An assembly plant supplies its line with small parts in plastic totes, which people now push from the store on hand trolleys. It needs a line-following parts transport cart: a low driverless cart that follows the magnetic tape already on the floor, reads the floor tags at stations and can tow a trailer. Loaders slide the totes on and off by hand.

Totes and routes change often, so the plant's fitters must be able to alter the cart with hand tools. People cross the route, so the cart must stop for them, and anyone beside it must be able to stop it. If it fails, one person must be able to move it off the lane and park it.

It is a middle-priced product. The maker is a small builder of handling equipment that can machine, fabricate, cut, print, coat and wire, and can call on moulders, foundries and catalogue suppliers.

| Item | Target or limit |
|---|---|
| Volume | 20 a year |
| Payload | 80 kg in twelve totes, 305 x 255 x 110 mm, stacking at 104 mm |
| Trailer | 200 kg; 400 N jerk; eye for a 14 mm pin, 270 or 335 mm above the floor |
| Size, loaded | at most 1,100 wide, 1,800 long, 900 mm high |
| Tote floor | 450 to 650 mm high |
| Empty mass | at most 90 kg |
| Speed | at least 0.4 m/s alone, 0.25 m/s towing |
| Route | bends of 1.5 m radius, 3% slopes, 10 mm dips; tyre friction 0.4 to 0.6 |
| Supply | 24 V, 5 h a charge |
| Moving by hand | at most 100 N effort; frame takes a 200 N push |
| Environment | indoors, dry, IP20 |
| Safety | ISO 3691-4 |

## Design

**What the route asks**

1. **Masses.** I estimate 79 kg empty and work the forces at 80 kg. With 80 kg of parts and 6 kg of totes the cart is 166 kg, and with the trailer 366 kg.

2. **Pull.** Taking rolling drag as 2%, the train needs 366 × 0.3 + 72 = 182 N to start at 0.3 m/s², and 72 + 108 = 180 N to climb 3%. The tyres must find this at a friction of 0.4.

**Twelve totes within the aisle**

3. **Two lanes, three rows, two high.** A single lane would need six rows at 260 mm pitch, or 1,560 mm. With the 395 mm bumper that passes the 1,800 mm limit. Two lanes put the load's centre 5 mm from the mid-length of a 1,220 mm frame.

4. **Plain slide rails.** Roller tracks would let totes run whenever the cart brakes. On plain pipe a full load needs a friction of 0.18 at the hardest stop ((253 + 33) N / 166 kg = 1.7 m/s²). A lone full tote on an otherwise empty cart needs about 0.32, because the lighter cart stops harder, so its grip must be tested, and the rails need a grippier sleeve if it slides. Acetal rollers at the lane ends stand about 10 mm proud, which makes a step against sliding. Without side guides, a stack set too far out could tip off. So a 670 mm guide pipe runs along each lane's outer side, level with the rim at a tote's foot, and keeps the tote's centre 86 mm inside the outer rail. A 200 N push at its end puts at most 40 N m into a post, which yields at 94. Both pipes stop short of the front and rear stop buttons. The right one also starts ahead of the control box's glands, so that the box and its cover come up outside it, yet it begins 47 mm behind the rearmost totes' centres. Nothing guides a tote's inner side, or a tote beyond the pipes' ends, so loaders must still place the totes square and within them.

**A frame that fitters can change**

5. **28 mm pipe and clamp joints.** A welded frame is stiffer, but cannot be altered with hand tools. Slotted aluminium profile can, but costs more per metre. The 85 pipes total about 28.4 m and weigh 13.4 kg.

6. **Pipes at a corner.** A side rail is loaded hardest over a corner caster, with the drive wheels lifted and the cart rocking on two corners.
   - One corner then carries 788 N. A caster turned sideways puts 78/80 of that on one rail.
   - Its mounts sit 80 and 160 mm along a 420 mm bay, which gives 57 N m. On a 400 mm³ section that is 143 MPa, against 235 for the steel.
   - The rail passes 549 N to the end frame, 200 mm outside the lane post, which makes 110 N m. One cross pipe yields at 94 N m, so the joints must share this with the pipe above. How much they can pass on must be worked out before release.
   - All this counts the whole 0.7 mm wall as steel, so a load test must confirm it.

**Grip that does not depend on the load**

7. **Two driven wheels at mid-length, steered by their speed difference.** A steered drive at one end needs a second actuator and swings the other end wide. Four swivel casters stand 880 x 980 mm apart. Wheels fixed to the frame would hang free in a 10 mm dip, so each sits on a sprung arm with 15 mm of travel each way.

8. **Trailing arms.** The pivot is 190 mm ahead of the axle and 50 mm above the floor, so pulling presses the tyre down.
   - The spring gives 5.4 N/mm × 60 mm = 324 N, 120 mm from the pivot. With the arm's weight, 244 N reaches the tyre.
   - Pulling raises this to 244 / (1 − 0.4 × 50/190) = 272 N. Both wheels then pull 218 N, or 199 N in a 10 mm dip.
   - A leading arm would give 244 / 1.105 × 0.4 × 2 = 177 N, which is too little.

9. **Why no stiffer spring.** The drive and centre springs already carry (488 + 53) / 785 = 69% of the empty cart. I estimate that the lightest corner caster keeps only 11 N as a trailer is started.

10. **Motor and gearhead.**
    - Need: 182 / 2 × 0.075 m = 6.8 N m a wheel.
    - Available: 0.32 × 30 × 0.9 = 8.6 N m rated and 17 peak, at up to 100 rpm. 0.5 m/s takes 64 rpm.
    - The 150 mm wheel sits on the gearhead's shaft, whose bearings are rated at 1,000 N radial.
    - The 600 mm track leaves 144 mm between the two encoders.

11. **Arm.** It is one bent 4 mm steel channel. Beside the gearhead I estimate 229 MPa when a trailer is started in the tightest bend. S235 would barely stay under yield. As the arm also carries the brake, it is of S355MC steel, which takes its tight bends: 355 / 229 = 1.55. That is against yield only, so its fatigue life under repeated starts must be worked out too. It is still the first part to test.

**Stopping short of a person**

12. **Brakes.** Braking unloads a trailing arm to 221 N, so both tyres hold 176 N. A 0.5 N m brake gives 15 N m through the gearhead, and a tyre stopping the cart as it runs forward can use at most 9.5, at a friction of 0.6.

13. **Bumper.** From the 0.55 m/s trip, the laden cart stops on the level in 0.55² / (2 × 1.06) + 0.05 × 0.55 = 0.17 m. That ignores rolling drag. On a 3% descent, 176 + 33 − 49 = 160 N stops it in 185 mm with the drag counted, and a 300 mm bumper would give 190 mm. Without the drag it would take 225 mm, so this stop must be tested, and the bumper is 395 mm deep and gives 250 mm (300 × 250 / 190 = 395). Its foam sags (380 / 285)⁴ = 3.2 times as far as a 300 mm bumper's, so its 30 mm above the floor must be tested. The foot of a 3% slope takes 539 × 0.03 = 16 mm of that at the nose, and front casters in a 10 mm dip take 10 × 1,519 / 980 = 16 mm, so it may sag 14 mm at most. Where a dip lies at a slope's foot, the two make 32 mm and the nose touches the floor, so the bumper must be raised by more than 2 mm plus its sag, and the scanner with it. The 250 mm also cover the train from its 0.33 m/s trip with only 18 N of drag: 0.33² / (2 × 86 / 366) + 0.05 × 0.33 = 0.25 m.

14. **Scanner.** It looks over the bumper 126 mm above the floor, with fields switched by wheel speed. The shortest field is set to 695 mm, as the bumper's nose takes up 466 mm of it. A key limits speed to 0.5 m/s alone and 0.3 towing. If someone towed with the key at "alone", only the scanner would cover the longer stop. So the key hangs from the hitch pin on a 200 mm cord, and the switch lets go of it only at "off" and "towing". At "alone" it is held about 600 mm from the hitch, and the pin stands in the post beside the switch, whose cap has a hole for it. While the pin is in the hitch, the breaker turns the cart off. Another 14 mm pin or a second key would still get round this, so the cart comes with one key, and its manual forbids other pins.

15. **Stop buttons.** There is one at each side and each end. They drop two contactors in series and, separately, the brakes.

**Trailer and breakdown**

16. **Hitch.** Three welded shelves give a slot for each drawbar height. In the wider 68 mm slot, 400 N bends the 14 mm pin with 6.8 N m, or 25 MPa. A sprung centre caster adds support below. Fixed rigidly, it would compete with the corner casters on an uneven floor.

17. **Wheel lift.** The brakes hold when power is off, so one lever cams both wheels up 11 mm. Each arm pushes back with 244 × 190/75 = 618 N. Two of these at a 14.3 mm offset make 17.7 N m, which is 65 N at the 270 mm lever. I allow 80 N with friction. Pedal brakes on the front casters then park the cart.

**Power and wiring**

18. **Battery.** Controls take 34 W, brakes 14 W and travel about 22 W, 70 W in all. A 512 Wh lithium iron phosphate pack gives 7.3 h. Towing takes about 7 W more, which leaves 6.6 h. The battery draws out sideways from under its lid.

19. **Cables.** Each drive cable hangs in a slack loop, so that the arm can swing. Motor, brake and encoder plugs differ in size, so they cannot be swapped within a drive. The wiring lies on an open deck, partly in slotted ducts. A hood over the mounting rail keeps dropped parts off its terminals.

**Making twenty a year**

- **Pipes:** sawn square, with no holes.
- **Plates, brackets and arms:** laser cut, and bent where they are not flat. Twenty a year pays for no press tool or mould. Bends need reliefs, and bearing seats are reamed in line after bending or welding.
- **Caster mounts and clamps:** milled from aluminium flat bar.
- **Pins, guide rods and rollers:** turned.
- **Bought:** joints, saddles, casters, gearmotors, brakes, drive wheels, scanner, bumper, battery and controls, except the steering board, which is made to order.

**Assembly**

1. Lay the frame in a jig, slide the rollers onto their pipes, and close the joints.
2. Clamp on the corner casters.
3. Build each drive module on the bench and saddle it under the two middle cross pipes. Push the lift shaft through both.
4. Fit the lift switch, lane sensors, tag reader, side and front stop buttons, equipped deck and service panel.
5. Fit the centre caster, hitch, control box, hood, bumper with scanner and tape sensor, and lamps with the rear stop button.
6. Fit the battery and its lid, then lay and tie the cables, with the hood, box cover and duct lids off meanwhile. Close the battery's plug last.
7. Set each arm spring with a scale under the tyre.

**Service**

- The breaker, the key and the control and brake fuses are worked from the left side with nothing removed.
- For a new battery, pull its plug and undo the strap's two screws.

**Check against the brief**

| Target | Verdict |
|---|---|
| 20 a year | met; no press tools or moulds |
| 80 kg, twelve totes | twelve totes fit; frame strength and a lone tote's grip to be tested |
| Trailer 200 kg, 400 N | pull met on the level: 218 N against 182 straight ahead, but at friction 0.4 a start in a 1.5 m bend must be gentler, about 0.2 m/s²; pin met; both eye heights fit; arm strength to be tested |
| Size | met: 1,000 x 1,681 x 758 mm |
| Tote floor | met: 544 mm |
| Mass | met by estimate: 79 kg |
| Speed | met, with no slack when towing: 0.5 m/s alone and 0.3 towing; in a 1.5 m bend, with the outer wheel kept to those speeds, 0.42 and 0.25. Tyre wear would take the last below its limit, so the towing speed must be set to allow for it |
| Slopes and dips | met straight ahead at steady speed: 199 N against 180. At friction 0.4 the train starts uphill at only about 0.1 m/s², and a 3% climb with the trailer in a 1.5 m bend is missed: the drawbar's side pull adds 98 × sin 24° × 665 / 600 = 44 N to the outer tyre's 86, and the tyre has 109. A stiffer spring would lift the corner casters, so we ask the buyer: does any towing route climb in such a bend, and could its trailer be lighter? The bumper's clearance is to be tested, and its nose touches the floor where a 10 mm dip lies at the foot of a 3% slope, which is missed until the bumper is raised |
| 24 V, 5 h | met by estimate: 7.3 h alone, 6.6 h towing |
| Moving by hand | lever about 80 N; rolling about 33 N on the level and 82 N up a 3% slope; pipes take 200 N; joint slip to be tested |
| IP20 | to be tested |
| ISO 3691-4 | not shown: the performance level of each safety function is to be worked out, and the cart to be tested, the downhill stop first |
| Middle price | not costed; parts and hours must be priced before release |
| Tape and floor tags | tape sensor 30 mm and tag reader 107 mm above the floor, within the reader's 300 mm range; reading on the route to be tested |
| Altered with hand tools | met: pipes need only a saw, joints and saddles a hex key |

**Next steps**

1. Measure the bumper's sag, then raise the bumper and scanner to suit. Work out the arm's fatigue life, the joints' share and the safety functions' performance levels.
2. Test the cart before release: the downhill stop and the arm first, then frame strength, joint slip, a lone tote's grip and all else that the table leaves to be tested.
3. Get the buyer's answer on the climbing bend before release too, as the cart misses the brief there.

design.py (build123d, millimetres) builds the pieces and their assembly, and ends with product, the parts list, where each made piece names the folder of its shop programs. Its other words: bodies: what moves as one, the first standing still; joins: how the copies of a body hold; joints: a tree, each at 0 in the pose drawn; stops: copies that meet at the end of a range; couples: gears, screws, belts and cables; followers: pushed along until they touch; rolls: how it runs on the floor; springs: their two ends; cables: drawn only; order: each copy with the way it comes from, and how far; show: about six seconds of the product at work; along: threaded on before the wire is fixed; carries: the load of its use; yearly: how many are made in a year; spec: the ratings, loads, sizes and flows of such a product; drives: what moves each axis; tools: tool points with their payload. Part 1 of 4:

FILE: design.py
"""Tape-following tote cart of 28 mm pipes and clamp joints. x runs across, y from the rear (hitch) end forward."""

import math
from collections import defaultdict

from build123d import *


# ---------------------------------------------------------------- sizes: frame
PIPE_D, PIPE_WALL = 28, 0.7  # lean pipe as sold, a steel core in a bonded resin skin; both are drawn as one wall
PIPE_R = PIPE_D / 2
SIDE_X, RAIL_X, LANE_X, STUB_X, HITCH_X = 480, 400, 280, 140, 79  # rows of pipes, from the centre line
END_BAY, MID_BAY = 420, 380
LENGTH = 2 * END_BAY + MID_BAY
MID_Y = LENGTH / 2
STATIONS = (0, END_BAY, END_BAY + MID_BAY, LENGTH)
LOW_Z, UP_Z, LANE_Z = 190, 410, 530  # levels of the pipes
RIGHT_RAIL_Z, LEFT_RAIL_Z, BRACE_Y = 330, 260, 330
LOW_BOTTOM, LOW_TOP, UP_TOP = LOW_Z - PIPE_R, LOW_Z + PIPE_R, UP_Z + PIPE_R

JOINT_R, SLEEVE_R, JOINT_W = 16.5, 16.3, 40  # shell round the through pipe, round a branch, and its width
PIPE_STOP, INSERTION = 29, 30  # a branch pipe ends this far from the node, and is gripped this long
JOINT_REACH = PIPE_STOP + INSERTION
JOINT_GAP, JOINT_BACK = 1.5, 11  # a shell stands off the split; a tee is open behind the pipe
BOLT_X, BOLT_SEAT, NUT_FROM, NUT_TO = 23, 12.5, 10.5, 16.5
DIMPLE_X, DIMPLE_R, DIMPLE_DEPTH = 21, 7.6, 3.3
TWIN_PITCH, TWIN_W = 40, 26  # parallel joint
SADDLE_PITCH, SADDLE_W, SADDLE_T, SADDLE_EAR, SADDLE_GAP = 44, 20, 2, 6, 0.5  # behind the plates
TIE_W, TIE_T, TIE_EYE, TIE_SLOT = 4.8, 1.3, 21, (20, 7)  # the cables' loop lies this far from the pipe's axis
CAP_D, CAP_T, CAP_DEPTH, CAP_WALL, CAP_GRIP = 32, 4, 14, 1.5, 0.5  # the ribs are this much over the pipe's bore

ROLLER_BORE, ROLLER_PLAY, ROLLER_EDGE = 28.6, 0.5, 1
LANE_ROLLER_D, LANE_ROLLER_L = 48, 76
GUIDE_ROLLER_D, GUIDE_ROLLER_L = 36, 55
GUIDE_Z = UP_Z + TWIN_PITCH
LANE_SPACER_D, LANE_SPACER_WALL = 32, 1.5
LANE_SPACER_L = LANE_X - STUB_X - JOINT_W - LANE_ROLLER_L - 3 * ROLLER_PLAY
LANE_GUIDE_X, LANE_GUIDE_Z, LANE_GUIDE_L = 360, 552, 670  # level with the rim at a tote's foot; the control box's cover comes up outside the right one
LANE_GUIDE_FRONT = 930  # the right one's front post stands on a cross pipe of its own, ahead of the battery's lid
LANE_GUIDES = ((-1, 615, (STATIONS[1], STATIONS[2])), (1, 643, (STATIONS[1], LANE_GUIDE_FRONT)))  # side, middle and posts; the right one starts ahead of the control box's glands

CUT = {  # sawn lengths
    "Corner post": UP_Z - LOW_Z + JOINT_W,
    "Lane post": LANE_Z - LOW_Z - 2 * PIPE_STOP,
    "Lane stub": LANE_Z - UP_Z - 2 * PIPE_STOP,
    "Hitch post": UP_Z - LOW_Z - 2 * PIPE_STOP,
    "Lower cross pipe": 2 * SIDE_X - 2 * PIPE_STOP,
    "Upper cross pipe": 2 * LANE_X - 2 * PIPE_STOP,
    "Side cross pipe": SIDE_X - LANE_X - 2 * PIPE_STOP,
    "End rail": END_BAY - 2 * PIPE_STOP,
    "Middle rail": MID_BAY - 2 * PIPE_STOP,
    "Slide rail": LENGTH - 2 * PIPE_STOP,
    "Brace": 2 * STUB_X - 2 * PIPE_STOP,
    "Roller pipe": LANE_X - STUB_X + JOINT_W,
    "Guide pipe": TWIN_W + 2 * GUIDE_ROLLER_L + 4 * ROLLER_PLAY,
    "Front guide pipe": INSERTION + GUIDE_ROLLER_L + 2 * ROLLER_PLAY,
    "Guide post": LANE_GUIDE_Z - UP_Z - 2 * PIPE_STOP,
    "Lane guide": LANE_GUIDE_L,
}

CLEAR = {3: 3.4, 4: 4.5, 5: 5.5, 6: 6.6, 8: 9, 10: 11}  # ISO 273 clearance holes
PITCH = {3: 0.5, 4: 0.7, 5: 0.8, 6: 1, 8: 1.25, 10: 1, 12: 1, 20: 1.5, 22: 1.5}
NUTS = {5: (8, 4.7, 6.2), 6: (10, 5.2, 7), 8: (13, 6.8, 9.2)}  # ISO 4032 across flats and height; height with a nylon insert
CLINCH = {4: (5.4, 7.9, 2), 6: (8.7, 11, 4)}  # self-clinching nuts: hole, body and its height
WASHER_D, WASHER_T = 24, 2  # ISO 7093 M8
LOCK_WASHERS = {8: ("Lock washer", 16.6, 8.7, 2.5), 5: ("Small lock washer", 9, 5.4, 1.8)}  # wedge pairs: outside, bore, thickness

# ---------------------------------------------------------------- sizes: casters and hitch
CASTER_PLATE, CASTER_HOLES, CASTER_T = (85, 100), (60, 80), 3  # EN 12532 top plate, across and along
CASTER_TRAIL, CASTER_HUB, CASTER_RACE, CASTER_CROWN = 38, 44, 64, 14
CASTER_D, CASTER_H, CASTER_W = 125, 155, 37
CASTER_X, CASTER_Y = (SIDE_X + RAIL_X) / 2, 120
PEDAL, PEDAL_T, PEDAL_RIVET = ((-70, -31), (-90, -32), (-123, -40)), 2.6, 5  # of the two front casters: rivet, knee and tip, from the top plate's middle
JAW_L, JAW_W, JAW_GAP, CLAMP_T, MOUNT_TAP = 112, 20, 2, 24, 15  # two pairs of jaws hold each caster; the gap stays open, so that the bolts squeeze both rails, and is too narrow for their walls to bulge into
CLAMP_BOLTS, CLAMP_TAP = 40, 16  # an M5 bolt beside each rail, tightened to 4 N m
MOUNT_T, CLAMP_TOP = LOW_Z - JAW_GAP / 2 - CASTER_H, LOW_Z + JAW_GAP / 2 + CLAMP_T
POLE_X, POLE_Y, POLE_L, POLE_BORE = 452, 60, 240, 7.5  # M10 x 1 lamp tube, with the lamp's lead inside
POLE_PLATE, POLE_PLATE_T, POLE_FOOT = (60, 124), 4, CLAMP_TOP - 8

CENTRE_Y, GUIDE_X = 40, 22  # sprung centre caster, its guide
CARRIER_T, CARRIER_SINK = 10, (16, 5)
CENTRE_DROP, CENTRE_RISE = 8, LOW_BOTTOM - CASTER_H - CARRIER_T
BRACKET_T, BRACKET_W, TAB_W, TAB_REACH, BRACKET_Z = 5, 226, 84, 60, (242, 382)
UPPER_SADDLE_Z, SUNK_D = 325, 13.5
BUSH_T, BUSH_PLAY, CLIP_SLOT, CLIP_T = 1, 0.06, 1.1, 1  # flanged bushes, sold oversize for an H7 seat and drawn as pressed in; DIN 471 circlips
ROD_D, ROD_L, ROD_TAP, ROD_HOLE, ROD_BUSH_L, ROD_CLIP_D = 16, 240, 15, 5, 12, 15.2
ROD_SEAT = ROD_D + 2 * BUSH_T
ROD_FOOT = CASTER_H + CARRIER_T
ROD_GROOVE = BRACKET_Z[1] + BUSH_T + CENTRE_DROP - ROD_FOOT
CENTRE_SPRING = dict(wire=1.6, outer=22, active_coils=13, free_length=100, fitted_length=BRACKET_Z[0] - BUSH_T - ROD_FOOT)  # with its weight, 53 N on the wheel

HITCH_W, HITCH_Z, HITCH_T, HITCH_ROWS = 246, (162, 424), 3, (272, 361)
HITCH_FACE = -PIPE_R - BRACKET_T - HITCH_T
SHELF_W, SHELF_D, SHELF_T, SHELF_Z, PIN_OUT = 76, 58, 5, (240, 297, 370), 33
PIN_D, PIN_L, PIN_HEAD_D, PIN_HEAD_L, PIN_TAP = 14, 138, 22, 22, 15
KEY_CORD, KEY_EYELET = (56, 144), 2  # the switch's key hangs from the pin: its cord runs this far aside, then down
PIN_REST = (-SIDE_X, END_BAY, UP_Z + JOINT_W / 2)  # the post beside the key switch holds the pin while the cart runs alone
STRIP_AT, STRIP_L, STRIP_W, STRIP_T, STRIP_SLANT = (92, 182), 104, 18, 5, 23

# ---------------------------------------------------------------- sizes: drive modules
WHEEL_D, WHEEL_W, WHEEL_X = 150, 40, 300
AXLE_Z = WHEEL_D / 2
PIVOT_Y, PIVOT_Z, SPRING_ARM = STATIONS[2], 50, 120  # the arms trail: the harder a wheel pulls, the harder it is pressed to the floor
ARM_L = PIVOT_Y - MID_Y
ARM_T, ARM_IN, ARM_OUT, ARM_TOP, ARM_EYE, ARM_HALF, ARM_SLOT = 4, 190, 271, 100, 18, 43, (22, 11)
ARM_X, ARM_W = (ARM_IN + ARM_OUT) / 2, ARM_OUT - ARM_IN
ARM_BACK, ARM_NECK = (35, 148), 12  # the back's ends, from the pivot; the wheel's cheek widens beyond a round-ended bend relief this wide
ARM_SWING = 4.5  # 15 mm up and down at the wheel
BASE_T, BASE_W, BASE_RIB, BASE_END, BASE_TAB, BASE_SADDLES = 4, 92, 30, 20, 48, 25
BASE_UNDER, PEG_D = LOW_BOTTOM - BASE_T, 8
PIVOT_BORE, PIVOT_SINK, PIVOT_D, PIVOT_HEAD_D, PIVOT_HEAD_L, PIVOT_L = 12, 13, 11.97, 18, 3, BASE_W + 5
PIVOT_SEAT, PIVOT_BUSH_L, PIVOT_CLIP_D = PIVOT_BORE + 2 * BUSH_T, 9, 11.5
SHIM_T = 1  # made up from 0.1 to 1 mm rings, to suit the welded base
PIVOT_GROOVE = BASE_W + SHIM_T + 0.2
BUFFER_D, BUFFER_BORE, BUMP_Z, DROOP_Z = 28, 7.5, 110.7, 85.7
BUFFER_TOP = BASE_UNDER - NUTS[8][1] - WASHER_T
SPRING_PLATE, PRESET, PRESET_PCD = (68, 29), 6, 54  # three screws set the plate on the spring's head this far under the base; a turn gives the tyre 3.4 N
SPRING_TOP = BASE_UNDER - PRESET - ARM_T
ARM_SPRING = dict(wire=4, outer=45, active_coils=7, free_length=122, fitted_length=SPRING_TOP - ARM_TOP)  # 324 N: 244 N at the tyre, 222 N in a 10 mm dip
SEAT_RING = (54, 46)  # round the spring's foot

GEAR_D, GEAR_L, GEAR_PCD, RATIO = 70, 80, 62, 30  # 70 mm planetary flange; its output bearings carry the wheel
GEAR_PILOT, PILOT_L, PILOT_PLAY, SHOULDER_D, SHOULDER_L = 52, 5, 0.2, 20, 8
SHAFT_D, SHAFT_L, SHAFT_TAP, SHAFT_KEY = 16, 28, 12.5, (5, 20, 3, 2.3)  # DIN 6885: width, length, depth in shaft and in hub
GEAR_X = ARM_OUT - ARM_T
HUB_X, HUB_L, HUB_D, RIM_D, RIM_T, WEB_T, WEB_HOLE, WEB_PCD = GEAR_X + SHOULDER_L, SHAFT_L + 1, 36, 126, 5, 8, 22, 78
END_WASHER_D, END_WASHER_T = 25, 4
MOTOR_D, MOTOR_L, MOTOR_FLANGE, MOTOR_HOLES, MOTOR_PILOT = 57, 72, 6, 47.14, 38.1  # NEMA 23 flange
BRAKE_D, BRAKE_L, BRAKE_PCD, ENCODER_D, ENCODER_L, ENCODER_T = 46, 25, 40, 32, 18, 3
MOTOR_X = GEAR_X - GEAR_L
BRAKE_X = MOTOR_X - MOTOR_L
ENCODER_X = BRAKE_X - BRAKE_L
SOCKET_L, SOCKET_NECK, SOCKET_THREAD, BRAKE_SOCKET, ENCODER_SOCKET = 9, 2, 1, 14, 11
PLUGS = {  # keyed circular connectors M17, M8 and M12, so that no plug fits another's socket: thread, case, x
    "Motor": (17, MOTOR_D, MOTOR_X - MOTOR_L / 2), "Brake": (8, BRAKE_D, BRAKE_X - BRAKE_SOCKET), "Encoder": (12, ENCODER_D, ENCODER_X - ENCODER_SOCKET)}

LIFT_ARM, LIFT_Z, LIFT_D, LIFT_HOLE, LIFT_SLOT = 75, 68, 14, 14.5, (29, 19)  # one lever lifts both braked wheels 11 mm, with 80 N
LIFT_Y = PIVOT_Y - LIFT_ARM
LIFT_T, LIFT_BORE, LIFT_HUB, LIFT_PIN, COLLAR = 10, 14.2, 26, (4, 24), (25, 12)  # ISO 8752 pins, DIN 705 collars
CAM_THROW, CAM_NOSE, CAM_LEAD = 23, 10, 9  # the cams end 8 degrees past centre, where the springs hold the lever on its stop
LEVER_X, LEVER_R, LEVER_W, HANDLE_D, HANDLE_L = -430, 270, 20, 20, 70
LEVER_BORE = LIFT_D  # H7 on the h9 bar, so that the lever can't rock about its pin and keeps its gap to the switch
LIFT_ENDS = (LEVER_X - LIFT_T / 2 - 2, ARM_X + BASE_W / 2 + 4)
LEVER_PARKED = math.degrees(math.acos((LOW_TOP + HANDLE_D / 2 - LIFT_Z) / LEVER_R))  # the handle lies on the inner rail
LEVER_UP = math.degrees(math.atan2(LIFT_ARM, LOW_Z - LIFT_Z) - math.asin((SLEEVE_R + LEVER_W / 2) / math.hypot(LIFT_ARM, LOW_Z - LIFT_Z)))  # it leans on a joint
LIFT_SWING = math.floor(10 * (LEVER_PARKED + LEVER_UP)) / 10
LIFT_SWITCH = (36, 26, 35)  # it sees the lever only where that is parked, across a gap of 4

# ---------------------------------------------------------------- sizes: electrics and their plates
DECK_T, DECK_Y, DECK_EAR, DECK_HALF, DECK_SADDLES = 3, (22, 356), 26, 252, (90, 280)
DECK_Z = LOW_TOP + DECK_T
DUCT, DUCT_T, DUCT_PITCH, DUCT_SLOT, LONG_DUCT, SHORT_DUCT, DUCT_SCREW = 40, 2, 15, 8, 180, 90, 15
CROSS_DUCT_X, CROSS_DUCT_Y = 160, DECK_Y[0] + DUCT / 2
LONG_DUCT_X, SHORT_DUCT_X = (-227.5, -167.5), (137.5, 197.5)  # each faces a slot of a cross duct
DIN_X, DIN_Y, DIN_L, DIN_H, DIN_SCREWS = -45, 305, 400, 7.5, 380  # EN 60715 rail
MODULE_L, MODULE_STEP, MODULE_NOSE, SAFETY_NOSE = 90, 38, 45, 66
MODULES = {"Controller": (-180, 120, 62), "Safety controller": (-85, 67.5, 120), "Terminal row": (-8, 80, 44), "Precharge resistor": (43, 18, 58)}  # x, width, height
CONTACTOR_X, CONTACTOR = (125, 77), (45, 70)
DRIVER, DRIVER_AT, DRIVER_EAR = (100, 70, 32), ((-75, 155), (50, 155)), 9
DECK_GROMMETS = ((-75, 216), (70, 216), (100, 99.5))  # left drive, right drive, tag reader
GROMMET_HOLE, GROMMET_BORE = 20, 15
HOOD_T, HOOD_HALF, HOOD_W, HOOD_H, HOOD_LIP = 2, 247, 130, 140, 15  # roof over the rail's terminals, 10 above the tallest module
HOOD_LEG_Y, HOOD_LEG_W, HOOD_FOOT, HOOD_SCREWS = 328, 56, 22, (13, 32)  # the screws: from a leg's web, and apart
REST_X, REST_Y, REST_SPAN, REST_BAR, REST_STEM, REST_FOOT = (25, 128), 210, (172, 276), 14, 28, 20  # the box's cables are tied to two combs
REST_T, REST_PITCH, REST_SLOT, REST_SCREWS = 2, 13, (8, 5), (12, 14)

BOX_L, BOX_H, BOX_D, BOX_T, BOX_LIP, BOX_Y, BOX_Z = 250, 175, 88, 1.5, 20, 233, 342.5
BOX_X = LANE_X + PIPE_R
BOX_SADDLES, BOX_SCREWS, BOX_SCREW_Z, COVER_HOLE = 200, 120, 13, 5
GLANDS, GLAND_Y, GLAND_D, GLAND_THREAD = (-51, -17, 17, 51), -68, 20, 9
BOARD, BOARD_HOLES, BOARD_Y, BOARD_T, STANDOFF = (150, 90), (140, 80), 5, 1.6, 20
SOCKET_RISE, START_SOCKET_X, START_WAYS = 3, -20, 3
SOCKETS = {  # along the board's lower edge: x, its gland, its side in that gland, and its ways; no two have as many, so that no plug fits another's socket
    "right driver": (-55, 0, -1, 6), "left driver": (-34, 0, 1, 7), "tape": (-14, 1, -1, 4), "supply": (4, 1, 1, 2), "safety": (24, 2, 0, 8), "controller": (51, 3, 0, 5)}
SWITCH_PLATE, BUTTON_Y, BUTTON_HOLE, SWITCH_SCREW = (82, 64), 54, 22.3, (26, -20)
BOX_SLIT, BOX_SLIT_AT, COVER_TAB, COVER_TAB_Z = (20, 4), (-15, 64), (24, 12), 66  # a vent in the rear wall; the cover's tab hooks over the switch plate
BOX_WAY_Z = BOX_Z + GLAND_Y

BATTERY, BATTERY_X, BATTERY_SEAM, TERMINALS = (131, 197, 171), 417.5, 36, 50
TERMINAL_X, TERMINAL_D, TERMINAL_H, FUSE, FUSE_REACH = 14 - BATTERY[0] / 2, 16, 6, (35, 24, 20), 50
TRAY_T, TRAY_L, TRAY_LIP, TRAY_HOLES, STRAP_X, STRAP_W = 2, 256, 12, 232, 445, 25
PAD_L, PAD_T, PAD_SQUEEZE = 180, 4.5, 1.5
STRAP_SPAN, STRAP_H = BATTERY[1] + 2 + TRAY_T, BATTERY[2] + PAD_T - PAD_SQUEEZE
LID_T, LID_X, LID_L, LID_WING, LID_TAIL, LID_SADDLE_Y = 3, (298, 461), 340, 256, (76, 262), 680
LID_MID_X = (LANE_X + SIDE_X) / 2
GRIP, GRIP_Y, GRIP_SCREWS = (125, 30, 10), 853, 50
PLUG, PLUG_Y, PLUG_SCREWS, LEAD_TIE_X = (37, 40, 16), 504, 19, 185

LAMP_SHELF_T, LAMP_SHELF_X, LAMP_SHELF_Y, LAMP_SADDLE_X, LAMP_SADDLE_Y = 4, (298, 470), (20, 230), 410, (76, 206)
LAMP_D, LAMP_BASE, LAMP_H = 50, 10, 46
SOUNDER, SOUNDER_AT, SOUNDER_SCREWS = (74, 56, 30), (383, 70), 50
EYE, EYE_T, EYE_SADDLE_X, EYE_AT, EYE_SCREWS = (20, 32, 22), 4, 210, (-22, 70), 22
READER, READER_X, READER_Y, READER_SCREWS = (40, 40, 65), 152, 54, 24

STOP_T, STOP_REACH, STOP_SADDLES, STOP_EDGE, SIDE_STOP_Z = 4, 65, 30, 30, 350  # a stop button at each side and at each end
STOP_HEAD, STOP_RISE, BLOCK_L = 40, 32, 42
END_STOP_X, REAR_STOP_Y, END_STOP_RISE, STOP_COLLAR = -380, 150, 50, (60, 1)  # the end ones stand outside the lanes, higher than all round them
PANEL_Y, PANEL_Z, PANEL_NOTCH, PANEL_SADDLES = (290, 452), (228, 380), (355, 292), (340, 335)  # service panel on the left side: y on the rail, z on the post
BREAKER, BREAKER_AT, BREAKER_SCREWS, BREAKER_WINDOW = (38, 63, 47), (365, 335), (19, 52), (30, 36)
KEY_AT, FUSES, FUSE_D, FUSE_L = (315, 353), {"Control fuse": (328, 310), "Brake fuse": (304, 310)}, 12, 28
OUTLET_D, OUTLET_L, WIRE_HOLE = 8, 10, 10  # a unit's moulded cable outlet, and the hole that it stands in
BUMPER, BUMPER_Z, BUMPER_CORNER = (1000, 395, 80), 70, 50  # as wide as the cart, from 30 to 110 above the floor; it gives 250
BUMPER_CELL, BUMPER_CELLS, BUMPER_CELL_PITCH = (100, 56, 330), 8, 115  # chambers in the foam, shut by the rail, let it fold that far before it goes solid
BUMPER_RAIL, BUMPER_WALL, BUMPER_RIB, BUMPER_SCREWS = 15, 2, 12, 40
HANGER, HANGER_X, HANGER_Z = 20, 190, (BUMPER_Z - BUMPER[2] / 2, UP_Z + SADDLE_PITCH / 2 + 10)
BUMPER_T, BUMPER_FOOT = 4, (170, 131)
SCANNER, SCANNER_BACK, SCANNER_SCREWS, SCANNER_WINDOW = (80, 80, 95), 51, 50, (55, 80)  # it looks out over the bumper, 126 above the floor
TAPE_SENSOR, TAPE_GAP, TAPE_SCREWS, TAPE_BACK = (165, 30, 25), 30, 140, 116
SOLE_Z = TAPE_GAP + TAPE_SENSOR[2]
BUNDLE_X, BUNDLE_PITCH, FRONT_TIES, SWITCH_TIE_X = -110, 5, (-150, -75, 100), -340  # four cables run forward side by side
BUNDLE = {name: BUNDLE_X + (k - 1.5) * BUNDLE_PITCH for k, name in enumerate(("stop", "bumper", "lamp", "scanner"))}
COIL_AT, COIL_R = (345, 90, 226), 24  # the spare length of the right lane eye's lead hangs coiled under the control box

TOTE, TOTE_PITCH, TOTE_FOOT, TOTE_RIB, TOTE_WALL = (305, 255), 104, 6, 10, 2.4
TOTE_ROWS, TOTE_ROW = (((-184, -184, -186), 355), ((176, 182, 186), 355)), 260

UP, DOWN = (Align.CENTER, Align.CENTER, Align.MIN), (Align.CENTER, Align.CENTER, Align.MAX)
X, Y, Z = Vector(1, 0, 0), Vector(0, 1, 0), Vector(0, 0, 1)


# ---------------------------------------------------------------- shapes that several pieces share
def tube(outside, bore, length, edge=0.0):
    """A ring standing on z = 0."""
    with BuildPart() as ring:
        Cylinder(outside / 2, length, align=UP)
        Hole(bore / 2)
        if edge:
            chamfer(ring.edges().filter_by(GeomType.CIRCLE), edge)
    return ring.part


def bent_section(path, t, radius=None):
    """Section of sheet t thick along a mid-line with square corners; the inside radius of the bends is t unless it is given."""
    radius = radius or t
    points = [Vector(*p) for p in path]
    ways = [(b - a).normalized() for a, b in zip(points, points[1:])]
    lefts = [Z.cross(w) for w in ways]
    shifts = [lefts[0], *(a + b for a, b in zip(lefts, lefts[1:])), lefts[-1]]
    left, right = ([p + s * side * t / 2 for p, s in zip(points, shifts)] for side in (1, -1))
    with BuildSketch() as section:
        Polygon(*right, *reversed(left), align=None)
        for k, (a, b) in enumerate(zip(ways, ways[1:]), 1):
            inner, outer = (left[k], right[k]) if a.cross(b).Z > 0 else (right[k], left[k])
            fillet(section.vertices().sort_by_distance(inner)[0], radius)
            fillet(section.vertices().sort_by_distance(outer)[0], radius + t)
    return section.sketch


def channel(width, depth, t):
    """Section of a bent channel: the back's outside lies on y = 0, the legs hang down."""
    half = (width - t) / 2
    return bent_section([(-half, -depth), (-half, -t / 2), (half, -t / 2), (half, -depth)], t)


def on_circle(pcd, count, start=0):
    return [(pcd / 2 * math.cos(a), pcd / 2 * math.sin(a)) for a in (math.radians(start + 360 * k / count) for k in range(count))]


def grid(across, along):
    return [(i * across / 2, j * along / 2) for i in (-1, 1) for j in (-1, 1)]


def pair(x, y, across=0, along=0):
    return [(x + s * across / 2, y + s * along / 2) for s in (-1, 1)]


# ---------------------------------------------------------------- pipes and rollers
def pipe(name):
    with BuildPart() as length:
        with BuildSketch():
            Circle(PIPE_R)
            Circle(PIPE_R - PIPE_WALL, mode=Mode.SUBTRACT)
        extrude(amount=CUT[name] / 2, both=True)
    return length.part


def make_corner_post():
    return pipe("Corner post")


def make_lane_post():
    return pipe("Lane post")


def make_lane_stub():
    return pipe("Lane stub")


def make_hitch_post():
    return pipe("Hitch post")


def make_lower_cross_pipe():
    return pipe("Lower cross pipe")


def make_upper_cross_pipe():
    return pipe("Upper cross pipe")


def make_side_cross_pipe():
    return pipe("Side cross pipe")


def make_end_rail():
    return pipe("End rail")


def make_middle_rail():
    return pipe("Middle rail")


def make_slide_rail():
    return pipe("Slide rail")


def make_brace():
    return pipe("Brace")


def make_roller_pipe():
    return pipe("Roller pipe")


def make_guide_pipe():
    return pipe("Guide pipe")


def make_front_guide_pipe():
    return pipe("Front guide pipe")


def make_guide_post():
    return pipe("Guide post")


def make_lane_guide():
    return pipe("Lane guide")


def make_lane_roller():
    return tube(LANE_ROLLER_D, ROLLER_BORE, LANE_ROLLER_L, ROLLER_EDGE)


def make_guide_roller():
    return tube(GUIDE_ROLLER_D, ROLLER_BORE, GUIDE_ROLLER_L, ROLLER_EDGE)


def make_lane_spacer():
    return tube(LANE_SPACER_D, LANE_SPACER_D - 2 * LANE_SPACER_WALL, LANE_SPACER_L)


# ---------------------------------------------------------------- bought fittings of the pipe system
def joint_shell(ends, outline):
    """One pressed shell round a through pipe along z. ends: (angle of a branch, side of it, with a captive nut)."""
    with BuildPart() as shell:
        Cylinder(JOINT_R, JOINT_W)
        for angle, _, _ in ends:
            with Locations(Rot(0, 0, angle) * Rot(0, 90, 0)):
                Cylinder(SLEEVE_R, JOINT_REACH, align=UP)
        for angle, _, _ in ends:
            with Locations(Rot(0, 0, angle) * Rot(0, 90, 0)):
                Cylinder(PIPE_R, JOINT_REACH, align=UP, mode=Mode.SUBTRACT)
        for angle, side, nut in ends:  # dimple for the bolt
            with Locations(Rot(0, 0, angle) * Pos(DIMPLE_X, side * NUT_FROM, 0) * Rot(-90 * side, 0, 0)):
                Cone(DIMPLE_R - DIMPLE_DEPTH, DIMPLE_R, DIMPLE_DEPTH, align=UP)
                with Locations((0, 0, DIMPLE_DEPTH)):
                    Cylinder(DIMPLE_R, (NUT_TO if nut else PIPE_R + 0.2) - NUT_FROM - DIMPLE_DEPTH, align=UP)
                with Locations((BOLT_X - DIMPLE_X, 0)):
                    Cylinder(3 if nut else CLEAR[6] / 2, 10, align=UP, mode=Mode.SUBTRACT)
                    if not nut:
                        with Locations((0, 0, BOLT_SEAT - NUT_FROM)):
                            Cylinder(5.3, 10, align=UP, mode=Mode.SUBTRACT)
        Cylinder(PIPE_R, JOINT_W, mode=Mode.SUBTRACT)
        with BuildSketch():
            Polygon(*outline, align=None)
        extrude(amount=JOINT_W, both=True, mode=Mode.INTERSECT)
    return shell.part


def tee_shell(side, nut):
    far = 2 * JOINT_REACH
    corners = [(-JOINT_BACK, side * JOINT_GAP), (far, side * JOINT_GAP), (far, side * far), (-JOINT_BACK, side * far)]
    return joint_shell([(0, side, nut)], corners[::side])


def make_tee_shell():
    return tee_shell(1, False)


def make_tee_nut_shell():
    return tee_shell(-1, True)


def inner_corner_shell(second_nut):
    far = 2 * JOINT_REACH
    return joint_shell([(0, 1, second_nut), (90, -1, True)], [(JOINT_GAP, JOINT_GAP), (far, JOINT_GAP), (far, far), (JOINT_GAP, far)])


def make_inner_corner_shell():
    return inner_corner_shell(False)


def make_inner_corner_nut_shell():
    return inner_corner_shell(True)


def cross_shell(nut):
    far = 2 * JOINT_REACH
    return joint_shell([(0, 1, False), (180, -1, nut)], [(-far, JOINT_GAP), (far, JOINT_GAP), (far, far), (-far, far)])


def make_cross_shell():
    return cross_shell(True)


def make_plain_cross_shell():
    return cross_shell(False)


def make_outer_corner_shell():
    far, mouth = 2 * JOINT_REACH, PIPE_R * math.sqrt(2) + 0.2  # open as wide as the pipe, so that it comes on from outside
    outline = [(far, JOINT_GAP), (far, far), (-far, far), (-far, -far), (-JOINT_GAP, -far), (-JOINT_GAP, JOINT_GAP - mouth),
               (-mouth / 2, -mouth / 2), (mouth / 2, mouth / 2), (mouth - JOINT_GAP, JOINT_GAP)]
    return joint_shell([(0, 1, False), (270, -1, True)], outline)


def twin_shell(nut):
    with BuildPart() as shell:
        with BuildSketch():
            with Locations((0, 0), (TWIN_PITCH, 0)):
                Circle(JOINT_R)
            Rectangle(TWIN_PITCH, NUT_TO if nut else BOLT_SEAT, align=Align.MIN)
            with Locations((0, 0), (TWIN_PITCH, 0)):
                Circle(PIPE_R, mode=Mode.SUBTRACT)
            with Locations((TWIN_PITCH / 2, JOINT_GAP)):
                Rectangle(TWIN_PITCH + 2 * JOINT_BACK, JOINT_R, align=(Align.CENTER, Align.MIN), mode=Mode.INTERSECT)
        extrude(amount=TWIN_W / 2, both=True)
        with Locations(Location((TWIN_PITCH / 2, 0, 0), (90, 0, 0))):
            Cylinder(3 if nut else CLEAR[6] / 2, 2 * JOINT_R, mode=Mode.SUBTRACT)
    return shell.part


def make_parallel_shell():
    return twin_shell(False)


def make_parallel_nut_shell():
    return twin_shell(True)


def make_saddle():
    """Over a pipe along x that lies on a plate below it; each ear has a captive M6 nut."""
    foot = SADDLE_GAP - PIPE_R
    with BuildPart() as saddle:
        with BuildSketch(Plane.YZ):
            Circle(PIPE_R + SADDLE_T)
            Rectangle(PIPE_D + 2 * SADDLE_T, PIPE_R, align=(Align.CENTER, Align.MAX))
            with Locations((0, foot)):
                Rectangle(SADDLE_PITCH + 18, SADDLE_T, align=(Align.CENTER, Align.MIN))
                Rectangle(2 * PIPE_D, PIPE_R, align=(Align.CENTER, Align.MAX), mode=Mode.SUBTRACT)
            Circle(PIPE_R, mode=Mode.SUBTRACT)
            Rectangle(PIPE_D, PIPE_R, align=(Align.CENTER, Align.MAX), mode=Mode.SUBTRACT)
        extrude(amount=SADDLE_W / 2, both=True)
        with Locations(*[(*p, foot) for p in pair(0, 0, along=SADDLE_PITCH)]):
            Cylinder(5.5, SADDLE_EAR, align=UP)
            Cylinder(3, SADDLE_EAR, align=UP, mode=Mode.SUBTRACT)
    return saddle.part


def make_half_saddle():
    """With one ear, on +y."""
    with BuildPart() as half:
        add(make_saddle())
        with Locations((0, 0, -4)):
            Box(2 * SADDLE_W, SADDLE_PITCH, PIPE_D, align=(Align.CENTER, Align.MAX, Align.MAX), mode=Mode.SUBTRACT)
    return half.part


def cable_tie(loop_plane):
    """One loop round a pipe along x, the other round the cables above it."""
    with BuildPart() as tie:
        with BuildSketch(Plane.YZ):
            Circle(PIPE_R + TIE_T)
            Circle(PIPE_R, mode=Mode.SUBTRACT)
        extrude(amount=TIE_W / 2, both=True)
        with BuildSketch(loop_plane):
            with Locations((0, TIE_EYE)):
                SlotOverall(*(size + 2 * TIE_T for size in TIE_SLOT))
                SlotOverall(*TIE_SLOT, mode=Mode.SUBTRACT)
        extrude(amount=TIE_W / 2, both=True)
        with Locations((0, 0, PIPE_R + TIE_T)):
            Box(8, 8, 2.2)  # ratchet head
    return tie.part


def make_pipe_cap():
    bore = PIPE_R - PIPE_WALL
    with BuildPart() as cap:
        Cylinder(CAP_D / 2, CAP_T, align=UP)
        chamfer(cap.edges().sort_by(Axis.Z)[-1], 1.5)
        Cylinder(bore - 1.2, CAP_DEPTH, align=DOWN)
        with Locations(*[(0, 0, -z) for z in (4, 8, 12)]):
            Cylinder(bore + CAP_GRIP / 2, 0.9)
        with Locations((0, 0, CAP_T - CAP_WALL)):
            Cylinder(bore - 1.2 - CAP_WALL, 2 * CAP_DEPTH, align=DOWN, mode=Mode.SUBTRACT)
    return cap.part


def make_pin_cap():
    """The hitch pin stands in it while the cart runs alone."""
    with BuildPart() as holed:
        add(make_pipe_cap())
        Hole(PIN_D / 2 + 0.5)
    return holed.part


# ---------------------------------------------------------------- casters
def clamp_bolts(y=0):
    return pair(0, y, across=CLAMP_BOLTS)


def jaw(height):
    """A bar across both rails, with a round seat for each in its top."""
    with BuildPart() as bar:
        Box(JAW_L, JAW_W, height, align=UP)
        with Locations(*[Location((*p, height + JAW_GAP / 2), (90, 0, 0)) for p in pair(0, 0, across=SIDE_X - RAIL_X)]):
            Cylinder(PIPE_R, JAW_W, mode=Mode.SUBTRACT)
    return bar.part


def make_caster_mount():
    with BuildPart() as mount:
        add(jaw(MOUNT_T))
        with Locations(*[(*p, MOUNT_T) for p in clamp_bolts()]):
            Hole(2.5, CLAMP_TAP)  # M5
        with Locations(*[Location((*p, 0), (180, 0, 0)) for p in pair(0, 0, across=CASTER_HOLES[0])]):
            Hole(4, MOUNT_TAP)  # M8
    return mount.part


def make_caster_clamp():
    with BuildPart() as clamp:
        add(jaw(CLAMP_T))
        with Locations(*clamp_bolts()):
            Hole(CLEAR[5] / 2)
    return clamp.part


def make_pole_plate():
    """Lies on the two clamps of a caster, and carries a lamp pole behind them."""
    with BuildPart() as plate:
        with BuildSketch():
            with Locations((0, (CASTER_HOLES[1] + JAW_W) / 2)):
                RectangleRounded(*POLE_PLATE, 4, align=(Align.CENTER, Align.MAX))
        extrude(amount=POLE_PLATE_T)
        with Locations(*grid(CLAMP_BOLTS, CASTER_HOLES[1])):
            Hole(CLEAR[5] / 2)
        with Locations((CASTER_X - POLE_X, POLE_Y - CASTER_Y)):
            Hole(CLEAR[10] / 2)
    return plate.part


def caster_top():
    """Top plate with the upper ball race and the king pin; the wheel trails toward -y."""
    with BuildPart() as plate:
        with BuildSketch():
            RectangleRounded(*CASTER_PLATE, 7.5)
            with Locations(*grid(*CASTER_HOLES)):
                Circle(CLEAR[8] / 2, mode=Mode.SUBTRACT)
        extrude(amount=-CASTER_T)
        with Locations((0, 0, -CASTER_T)):
            Cone(29.5, 23, 5, align=DOWN)
            Cylinder(6, CASTER_CROWN + 0.2, align=DOWN)
        with Locations((0, 0, -CASTER_CROWN - CASTER_T - 0.2)):
            Cone(6, 9, 3, align=DOWN)
    return plate.part


def pedal_ear(axle):
    """What a braked fork's cheeks have more: it stays under the heads of the top plate's bolts."""
    with BuildSketch() as ear:
        with Locations(axle, PEDAL[0], (-CASTER_RACE / 2, PEDAL[0][1] - 10)):
            Circle(PEDAL_RIVET + 1)
        make_hull()
    return ear.sketch


def caster_fork(braked=False):
    axle = (-CASTER_TRAIL, CASTER_D / 2 - CASTER_H)
    with BuildPart() as fork:
        extrude(Plane.XZ * Pos(0, -CASTER_CROWN) * channel(CASTER_HUB + 2 * CASTER_T, CASTER_H, CASTER_T), amount=CASTER_D, both=True)
        with BuildSketch(Plane.YZ):
            with Locations(axle):
                Circle(13)
            with Locations((0, -CASTER_CROWN)):
                Rectangle(CASTER_RACE, 11, align=(Align.CENTER, Align.MAX))
            make_hull()
            if braked:
                add(pedal_ear(axle))
        extrude(amount=CASTER_D, both=True, mode=Mode.INTERSECT)
        if braked:  # trodden down, the pedal locks wheel and swivel; it is drawn released, in one with the fork and without its catch
            with Locations(Location((0, *PEDAL[0]), (0, 90, 0))):
                Cylinder(PEDAL_RIVET / 2, CASTER_HUB + 2 * CASTER_T + 2)
            with BuildSketch(Plane.YZ):
                for start, end in zip(PEDAL, PEDAL[1:]):
                    SlotCenterPoint((Vector(start) + Vector(end)) / 2, end, PEDAL_T)
                with Locations(PEDAL[0]):
                    Circle(PEDAL_RIVET / 2 + 1.5)
            extrude(amount=CASTER_HUB / 2 - 0.4, both=True)
        with Locations((0, 0, -CASTER_CROWN)):
            Cone(CASTER_RACE / 2, 29.5, 5.5, align=UP)  # lower ball race
            Cylinder(6.1, 2 * CASTER_CROWN, mode=Mode.SUBTRACT)
        with Locations(Location((0, *axle), (0, 90, 0))):
            Cylinder(5, CASTER_HUB + 2 * CASTER_T)
        for side in (-1, 1):  # head and nut of the axle bolt
            with BuildSketch(Plane((side * (CASTER_HUB / 2 + CASTER_T), *axle), z_dir=(side, 0, 0))):
                RegularPolygon(8, 6, major_radius=False)
            extrude(amount=6.5)
    return fork.part


def caster_wheel():
    with BuildPart() as wheel:
        Cylinder(CASTER_D / 2, CASTER_W)
        fillet(wheel.edges().filter_by(GeomType.CIRCLE), 6)
        with Locations((0, 0, CASTER_W / 2), (0, 0, -CASTER_W / 2)):
            Cylinder(0.38 * CASTER_D, 2, mode=Mode.SUBTRACT)
            Cylinder(0.33 * CASTER_D, 22, mode=Mode.SUBTRACT)
        Cylinder(11, CASTER_HUB - 0.4)
        Hole(5.1)
    return wheel.part


def make_centre_bracket():
    """Clamped to the hitch posts; its two tabs guide the centre caster's rods. Origin: on the floor under the cross pipe."""
    low, high = BRACKET_Z
    back, t = -PIPE_R - BRACKET_T / 2, BRACKET_T
    section = bent_section([(TAB_REACH, low + t / 2), (back, low + t / 2), (back, high - t / 2), (TAB_REACH, high - t / 2)], t)
    with BuildPart() as bracket:
        extrude(Plane.YZ * section, amount=TAB_W / 2, both=True)
        with BuildSketch(Plane.XZ.offset(PIPE_R)):
            with Locations((0, (low + high) / 2)):
                RectangleRounded(BRACKET_W, high - low - 4 * t, 4)
            with Locations(*pair(0, UP_Z - JOINT_REACH - 2, across=2 * HITCH_X)):  # room for the joints' sleeves
                RectangleRounded(22, JOINT_REACH, 3, align=(Align.CENTER, Align.MIN), mode=Mode.SUBTRACT)
        extrude(amount=t)
        fillet(bracket.edges().filter_by(Axis.Z).group_by(Axis.Y)[-1], 10)
        face = Plane.XZ.offset(PIPE_R + t)
        with BuildSketch(face):
            with Locations((0, (low + high) / 2)):
                RectangleRounded(64, 64, 12)
            with Locations(*hitch_bolts(HITCH_ROWS[0]), *hitch_bolts(HITCH_ROWS[1])):
                Circle(CLEAR[6] / 2)
        extrude(amount=-t, mode=Mode.SUBTRACT)
        with Locations(*[face * Pos(*p) for p in hitch_bolts(UPPER_SADDLE_Z)]):
            CounterSinkHole(CLEAR[6] / 2, SUNK_D / 2, t, 90)
        with Locations(*[(*p, high) for p in pair(0, CENTRE_Y, across=2 * GUIDE_X)]):
            Hole(ROD_SEAT / 2)
    return bracket.part


def make_centre_carrier():
    with BuildPart() as carrier:
        with BuildSketch():
            RectangleRounded(*CASTER_PLATE, 6)
        extrude(amount=CARRIER_T)
        with Locations(*grid(*CASTER_HOLES)):
            Hole(4)  # M8
        with Locations(*[Location((*p, 0), (180, 0, 0)) for p in pair(0, 0, across=2 * GUIDE_X)]):  # the rods find their places in the bushes
            CounterBoreHole(CLEAR[8] / 2, CARRIER_SINK[0] / 2, CARRIER_SINK[1])
    return carrier.part


def make_guide_rod():
    with BuildPart() as rod:
        Cylinder(ROD_D / 2, ROD_L, align=UP)
        chamfer(rod.edges().sort_by(Axis.Z)[-1], 1)
        with Locations(Rot(180, 0, 0)):
            Hole(4, ROD_TAP)  # M8
        with BuildSketch(Plane.XY.offset(ROD_GROOVE)):
            Circle(ROD_D)
            Circle(ROD_CLIP_D / 2, mode=Mode.SUBTRACT)
        extrude(amount=CLIP_SLOT, mode=Mode.SUBTRACT)
        with Locations(Location((0, 0, ROD_L - ROD_D / 2), (0, 90, 0))):
            Cylinder(ROD_HOLE / 2, 2 * ROD_D, mode=Mode.SUBTRACT)  # for a tommy bar
    return rod.part


def coil(spring):
    return tube(spring["outer"], spring["outer"] - 2 * spring["wire"], spring["fitted_length"])


def make_centre_spring():
    return coil(CENTRE_SPRING)


# ---------------------------------------------------------------- hitch
def hitch_bolts(z):
    return [p for side in (-1, 1) for p in pair(side * HITCH_X, z, across=SADDLE_PITCH)]


def make_hitch_plate():
    """Lies in x and y as it is seen from behind; y is the height above the floor."""
    with BuildPart() as plate:
        with BuildSketch():
            with Locations((0, sum(HITCH_Z) / 2)):
                RectangleRounded(HITCH_W, HITCH_Z[1] - HITCH_Z[0], 8)
        extrude(amount=HITCH_T)
        with Locations(*hitch_bolts(HITCH_ROWS[0]), *hitch_bolts(HITCH_ROWS[1])):
            Hole(CLEAR[6] / 2)
        with Locations(STRIP_AT):
            Hole(2.5)  # self-clinching M5 stud
    return plate.part


def make_hitch_shelf():
    with BuildPart() as shelf:
        with BuildSketch() as flat:
            Rectangle(SHELF_W, SHELF_D, align=(Align.CENTER, Align.MAX))
            fillet(flat.vertices().group_by(Axis.Y)[0], 24)
        extrude(amount=SHELF_T)
        with Locations((0, -PIN_OUT)):
            Hole(PIN_D / 2 + 0.5)
    return shelf.part


def make_hitch_pin():
    with BuildPart() as pin:
        Cylinder(PIN_HEAD_D / 2, PIN_HEAD_L, align=UP)
        chamfer(pin.edges().sort_by(Axis.Z)[-1], 1)
        Cylinder(PIN_D / 2, PIN_L, align=DOWN)
        chamfer(pin.edges().sort_by(Axis.Z)[0], 2)
        with Locations((0, 0, PIN_HEAD_L)):
            Hole(4, PIN_TAP)  # M8
    return pin.part


def make_eye_bolt():
    with BuildPart() as bolt:  # DIN 580 M8
        Cylinder(4, 13, align=DOWN)
        Cylinder(10, 2.7, align=UP)
        with Locations((0, 0, 2.7)):
            Cone(9.8, 2.2, 3.3, align=UP)
        with Locations(Location((0, 0, 18), (90, 0, 0))):
            Torus(14, 4)
    return bolt.part


def make_pin_key():
    """The key switch's key on its cord, whose eyelet lies between the pin's head and the eye bolt."""
    reach, drop = KEY_CORD
    middle = KEY_EYELET / 2
    with BuildPart() as key:
        add(tube(16, CLEAR[8], KEY_EYELET))
        with Locations(Location((-6, 0, middle), (0, -90, 0))):
            Cylinder(0.75, reach - 6, align=UP)
        with Locations((-reach, 0, middle)):
            Sphere(1)
            Cylinder(0.75, drop, align=DOWN)
        with BuildSketch(Plane.XZ):
            with Locations((-reach, middle - drop + 1)):
                RectangleRounded(22, 18, 6, align=(Align.CENTER, Align.MAX))
                Rectangle(8, 38, align=(Align.CENTER, Align.MAX))
        extrude(amount=1.25, both=True)
    return key.part


def make_earth_strip():
    with BuildPart() as strip:
        with BuildSketch():
            with Locations((0, -STRIP_L / 2)):
                SlotCenterToCenter(STRIP_L, STRIP_W, rotation=90)
        extrude(amount=STRIP_T)
        with Locations((0, 0), (0, -STRIP_L)):
            Hole(CLEAR[5] / 2)
    return strip.part


# ---------------------------------------------------------------- drive module
def lug_pegs():
    """Two holes by which a lug is pegged to the base for welding, from the pivot."""
    return [(y, LOW_BOTTOM - BASE_RIB + PEG_D + 2 - PIVOT_Z) for y in (BASE_END + 12, LIFT_ARM + 6)]


def preset_screws():
    """Round the spring's axis, from the base's middle."""
    return [(x, y + SPRING_ARM - ARM_L) for x, y in on_circle(PRESET_PCD, 3, 90)]


def make_drive_base():
    """A channel under both middle cross pipes. Origin: on the floor under its middle; y runs from the pivot to the axle."""
    pivot = -ARM_L
    with BuildPart() as base:
        extrude(Plane.XZ * Pos(0, LOW_BOTTOM) * channel(BASE_W - 2 * BASE_T, BASE_RIB, BASE_T), amount=MID_BAY / 2 - BASE_END, both=True)
        with BuildSketch(Plane.XY.offset(BASE_UNDER)):
            RectangleRounded(BASE_TAB, MID_BAY + SADDLE_PITCH + 20, 5)
        extrude(amount=BASE_T)
        with Locations(*[(*p, LOW_BOTTOM) for x, y in grid(BASE_SADDLES, MID_BAY) for p in pair(x, y, along=SADDLE_PITCH)]):
            Hole(CLEAR[6] / 2, BASE_T)
        with Locations((0, pivot + SPRING_ARM, LOW_BOTTOM)):
            Hole(CLEAR[8] / 2, BASE_T)
        with Locations(*[(*p, LOW_BOTTOM) for p in preset_screws()]):
            Hole(3, BASE_T)  # M6
        with Locations(*[Plane.YZ * Pos(pivot + y, PIVOT_Z + z) for y, z in lug_pegs()]):
            Hole(PEG_D / 2, BASE_W)
    return base.part


def make_pivot_lug():
    """Welded to a side of the base; it carries the pivot and the lift shaft. Origin: on the pivot; x runs toward the axle, y up."""
    top, rib, end = BASE_UNDER - BASE_T - PIVOT_Z, LOW_BOTTOM - BASE_RIB - PIVOT_Z, LIFT_ARM + ARM_EYE
    with BuildPart() as lug:
        with BuildSketch() as flat:
            Polygon((BASE_END, top), (BASE_END, rib), (-ARM_EYE, ARM_EYE), (-ARM_EYE, -ARM_EYE), (ARM_EYE, -ARM_EYE), (end, LIFT_Z - PIVOT_Z - ARM_EYE), (end, top),
                    align=None)
            fillet(flat.vertices().filter_by_position(Axis.Y, -ARM_L, top - 1), 12)
        extrude(amount=BASE_T)
        with Locations((0, 0, BASE_T)):
            CounterSinkHole(PIVOT_BORE / 2, PIVOT_SINK / 2, BASE_T, 90)
        with Locations((LIFT_ARM, LIFT_Z - PIVOT_Z)):
            Hole(LIFT_HOLE / 2)
        with Locations(*lug_pegs()):
            Hole(PEG_D / 2)
    return lug.part


def make_left_swing_arm():
    """One bent channel; the gearhead is screwed to the inside of its long cheek. Origin: on the floor under the pivot; y runs toward the axle."""
    (start, end), bend = ARM_BACK, ARM_TOP - 2 * ARM_T
    low, high, nose, neck = AXLE_Z - ARM_HALF, AXLE_Z + ARM_HALF, ARM_L + ARM_HALF, end + ARM_NECK
    eye = [(ARM_EYE, bend), (-ARM_EYE, PIVOT_Z + ARM_EYE), (-ARM_EYE, low)]
    cheeks = {1: [*eye, (nose, low), (nose, high), (neck, high), (neck, bend)], -1: [*eye, (LIFT_ARM, low), (end, AXLE_Z), (end, bend)]}
    with BuildPart() as arm:
        extrude(Plane.XZ.offset(-end) * Pos(0, ARM_TOP) * channel(ARM_W, 3 * ARM_T, ARM_T), amount=end - start)
        for side, outline in cheeks.items():
            with BuildSketch(Plane.YZ.offset(side * ARM_W / 2)) as cheek:
                Polygon(*outline, align=None)
                fillet([v for v in cheek.vertices() if abs(v.Y - bend) > 1 or v.X < start], 12)
                if side > 0:
                    with Locations(((end + neck) / 2, bend)):
                        Circle(ARM_NECK / 2, mode=Mode.SUBTRACT)
            extrude(amount=-side * ARM_T)
        with BuildSketch(Plane.XY.offset(ARM_TOP)):
            with Locations((0, SPRING_ARM)):
                SlotOverall(*ARM_SLOT, rotation=90)
        extrude(amount=-ARM_T, mode=Mode.SUBTRACT)
        with BuildSketch(Plane.YZ):
            with Locations((0, PIVOT_Z)):
                Circle(PIVOT_SEAT / 2)
            with Locations((LIFT_ARM, LIFT_Z)):
                SlotOverall(*LIFT_SLOT, rotation=90)
            with Locations((ARM_L, AXLE_Z)):
                Circle((GEAR_PILOT + PILOT_PLAY) / 2)
                with Locations(*on_circle(GEAR_PCD, 4, 45)):
                    Circle(CLEAR[5] / 2)
        extrude(amount=ARM_W, both=True, mode=Mode.SUBTRACT)
    return arm.part


def make_right_swing_arm():
    with BuildPart() as arm:
        add(make_left_swing_arm())
        mirror(about=Plane.YZ, mode=Mode.REPLACE)
    return arm.part


def make_spring_seat():
    return tube(*SEAT_RING, ARM_T)


def make_spring_plate():
    """Lies on the spring's head, round the buffer, under the three preset screws."""
    return tube(*SPRING_PLATE, ARM_T)


def make_pivot_pin():
    with BuildPart() as pin:
        Cylinder(PIVOT_HEAD_D / 2, PIVOT_HEAD_L, align=UP)
        chamfer(pin.edges().sort_by(Axis.Z)[-1], 0.5)
        Cylinder(PIVOT_D / 2, PIVOT_L, align=DOWN)
        chamfer(pin.edges().sort_by(Axis.Z)[0], 1)
        with BuildSketch(Plane.XY.offset(-PIVOT_GROOVE)):
            Circle(PIVOT_D)
            Circle(PIVOT_CLIP_D / 2, mode=Mode.SUBTRACT)
        extrude(amount=-CLIP_SLOT, mode=Mode.SUBTRACT)
    return pin.part


def make_arm_spring():
    return coil(ARM_SPRING)


def make_wheel_hub():
    """z = 0 bears on the shoulder of the gearhead's shaft; the keyway looks toward +y."""
    middle = WHEEL_X - HUB_X
    with BuildPart() as hub:
        with Locations((0, 0, middle)):
            Cylinder(RIM_D / 2, WHEEL_W)
            Hole(RIM_D / 2 - RIM_T)
            Cylinder(RIM_D / 2, WEB_T)
        Cylinder(HUB_D / 2, HUB_L, align=UP)
        Hole(SHAFT_D / 2)
        chamfer(hub.edges().group_by(Axis.Z)[0], 0.8)
        with Locations(*on_circle(WEB_PCD, 6)):
            Hole(WEB_HOLE / 2)
        Box(SHAFT_KEY[0], SHAFT_D / 2 + SHAFT_KEY[3], HUB_L, align=(Align.CENTER, Align.MIN, Align.MIN), mode=Mode.SUBTRACT)
    return hub.part


def make_wheel_washer():
    return tube(END_WASHER_D, CLEAR[5], END_WASHER_T)


def make_tyre():
    with BuildPart() as tyre:
        Cylinder(WHEEL_D / 2, WHEEL_W)
        fillet(tyre.edges().filter_by(GeomType.CIRCLE), 4)
        Hole(RIM_D / 2)
    return tyre.part


def circlip(outside, bore, thickness, gap):
    with BuildPart() as ring:
        with BuildSketch():
            Circle(outside / 2)
            Circle(bore / 2, mode=Mode.SUBTRACT)
            Rectangle(gap, outside, align=(Align.CENTER, Align.MAX), mode=Mode.SUBTRACT)
        extrude(amount=thickness)
    return ring.part

def flanged_bush(shaft, length):
    with BuildPart() as bush:
        Cylinder(shaft / 2 + 4, BUSH_T, align=UP)
        Cylinder(shaft / 2 + BUSH_T, length - BUSH_T, align=DOWN)
        chamfer([bush.edges().sort_by(Axis.Z)[k] for k in (0, -1)], 0.5)
        with Locations((0, 0, BUSH_T)):
            CounterSinkHole((shaft + BUSH_PLAY) / 2, shaft / 2 + 0.5, length, 90)
    return bush.part


def make_gearhead_case():
    """z = 0 is its mounting face."""
    with BuildPart() as case:
        Cylinder(GEAR_D / 2 - 0.5, GEAR_L, align=DOWN)
        with BuildSketch(Plane.XY.offset(-GEAR_L)):
            RectangleRounded(GEAR_D, GEAR_D, 5)
        extrude(amount=16)
        Cylinder(GEAR_PILOT / 2 - 0.02, PILOT_L, align=UP)
        chamfer(case.edges().sort_by(Axis.Z)[-1], 0.5)
        Hole(SHOULDER_D / 2 + 0.05)
        with Locations((0, 0, -30)):
            Cylinder(29, GEAR_L - 50, align=DOWN, mode=Mode.SUBTRACT)  # ring gear, behind the output's two bearings
        with Locations((0, 0, -GEAR_L)):
            Cylinder(13, 20, align=UP, mode=Mode.SUBTRACT)
            Cylinder(MOTOR_PILOT / 2, 2, align=UP, mode=Mode.SUBTRACT)
            with Locations(*grid(MOTOR_HOLES, MOTOR_HOLES)):
                Cylinder(2, 10, align=UP, mode=Mode.SUBTRACT)
        with Locations(*on_circle(GEAR_PCD, 4, 45)):
            Cylinder(2.5, 10, align=DOWN, mode=Mode.SUBTRACT)
    return case.part


def make_gearhead_output():
    width, length, depth, _ = SHAFT_KEY
    with BuildPart() as output:
        Cylinder(SHAFT_D / 2, SHOULDER_L + SHAFT_L, align=UP)
        chamfer(output.edges().sort_by(Axis.Z)[-1], 0.8)
        with Locations((0, 0, -30.2)):
            Cylinder(28, 14, align=DOWN)  # planet carrier
            Cylinder(SHOULDER_D / 2, 30.2 + SHOULDER_L, align=UP)
        with BuildSketch(Plane((0, SHAFT_D / 2 - depth, SHOULDER_L + SHAFT_L / 2), x_dir=Z, z_dir=Y)):
            SlotOverall(length, width)
        extrude(amount=width)
        with Locations((0, 0, SHOULDER_L + SHAFT_L)):
            Hole(2.5, SHAFT_TAP)  # M5
        with Locations((0, 0, -44.2)):
            Cylinder(6.1, 10, align=UP, mode=Mode.SUBTRACT)  # the sun runs between the planets
    return output.part


def make_gearhead_input():
    with BuildPart() as sun:
        with Locations((0, 0, 4 - GEAR_L)):
            Cylinder(11, 18, align=UP)  # clamp for the motor's shaft
            Cylinder(6, 41.6, align=UP)
            Cylinder(4, 17, align=UP, mode=Mode.SUBTRACT)
            Box(1, 11, 10, align=(Align.CENTER, Align.MAX, Align.MIN), mode=Mode.SUBTRACT)
    return sun.part


def socket(unit):
    """Stands out toward +y from a round case about z."""
    d, case_d, _ = PLUGS[unit]
    with BuildPart() as boss:
        with BuildSketch(Plane((0, case_d / 2 - 2, 0), x_dir=X, z_dir=Y)):
            Circle(d / 2)
        extrude(amount=SOCKET_L + 2)
        with BuildSketch(Plane((0, case_d / 2 + SOCKET_L, 0), x_dir=X, z_dir=Y)):
            Circle(0.35 * d)
            with Locations((0.35 * d, 0)):
                Rectangle(0.2 * d, 1.5, mode=Mode.SUBTRACT)  # key
        extrude(amount=SOCKET_NECK - SOCKET_L, mode=Mode.SUBTRACT)
    return boss.part


def cable_plug(unit):
    """Twice as long as its thread is wide."""
    d = PLUGS[unit][0]
    with BuildPart() as plug:
        Cylinder(0.6 * d, d, align=UP)  # union nut
        chamfer(plug.edges().filter_by(GeomType.CIRCLE), 0.4)
        with Locations((0, 0, d)):
            Cone(0.5 * d, 0.35 * d, d, align=UP)
        Cylinder(d / 2, SOCKET_L - SOCKET_NECK, align=UP, mode=Mode.SUBTRACT)
    return plug.part


def make_motor_case():
    """z = 0 is its flange's face."""
    with BuildPart() as case:
        with BuildSketch():
            RectangleRounded(MOTOR_D + 1, MOTOR_D + 1, 5)
            with Locations(*grid(MOTOR_HOLES, MOTOR_HOLES)):
                Circle(CLEAR[4] / 2, mode=Mode.SUBTRACT)
        extrude(amount=-MOTOR_FLANGE)
        Cylinder(MOTOR_D / 2, MOTOR_L, align=DOWN)
        chamfer(case.edges().sort_by(Axis.Z)[0], 1.5)
        Cylinder(MOTOR_PILOT / 2 - 0.02, 1.6, align=UP)
        with Locations((0, 0, -MOTOR_L / 2)):
            add(socket("Motor"))
        Hole(4.05)
        with Locations((0, 0, -10)):
            Cylinder(14.5, MOTOR_L - 20, align=DOWN, mode=Mode.SUBTRACT)  # stator bore
        with Locations(*[(*p, -MOTOR_L) for p in on_circle(BRAKE_PCD, 3, 270)]):
            Cylinder(1.5, 9, align=UP, mode=Mode.SUBTRACT)
    return case.part


def make_motor_rotor():
    with BuildPart() as rotor:
        with Locations((0, 0, -MOTOR_L)):
            Cylinder(4, MOTOR_L + 20, align=UP)
            Cylinder(3, BRAKE_L + 12, align=DOWN)
            Box(2, 3.8, 8, align=(Align.CENTER, Align.MIN, Align.MAX))  # key for the brake's hub
        with Locations((0, 0, -10.2)):
            Cylinder(14, MOTOR_L - 20.4, align=DOWN)  # magnets
    return rotor.part
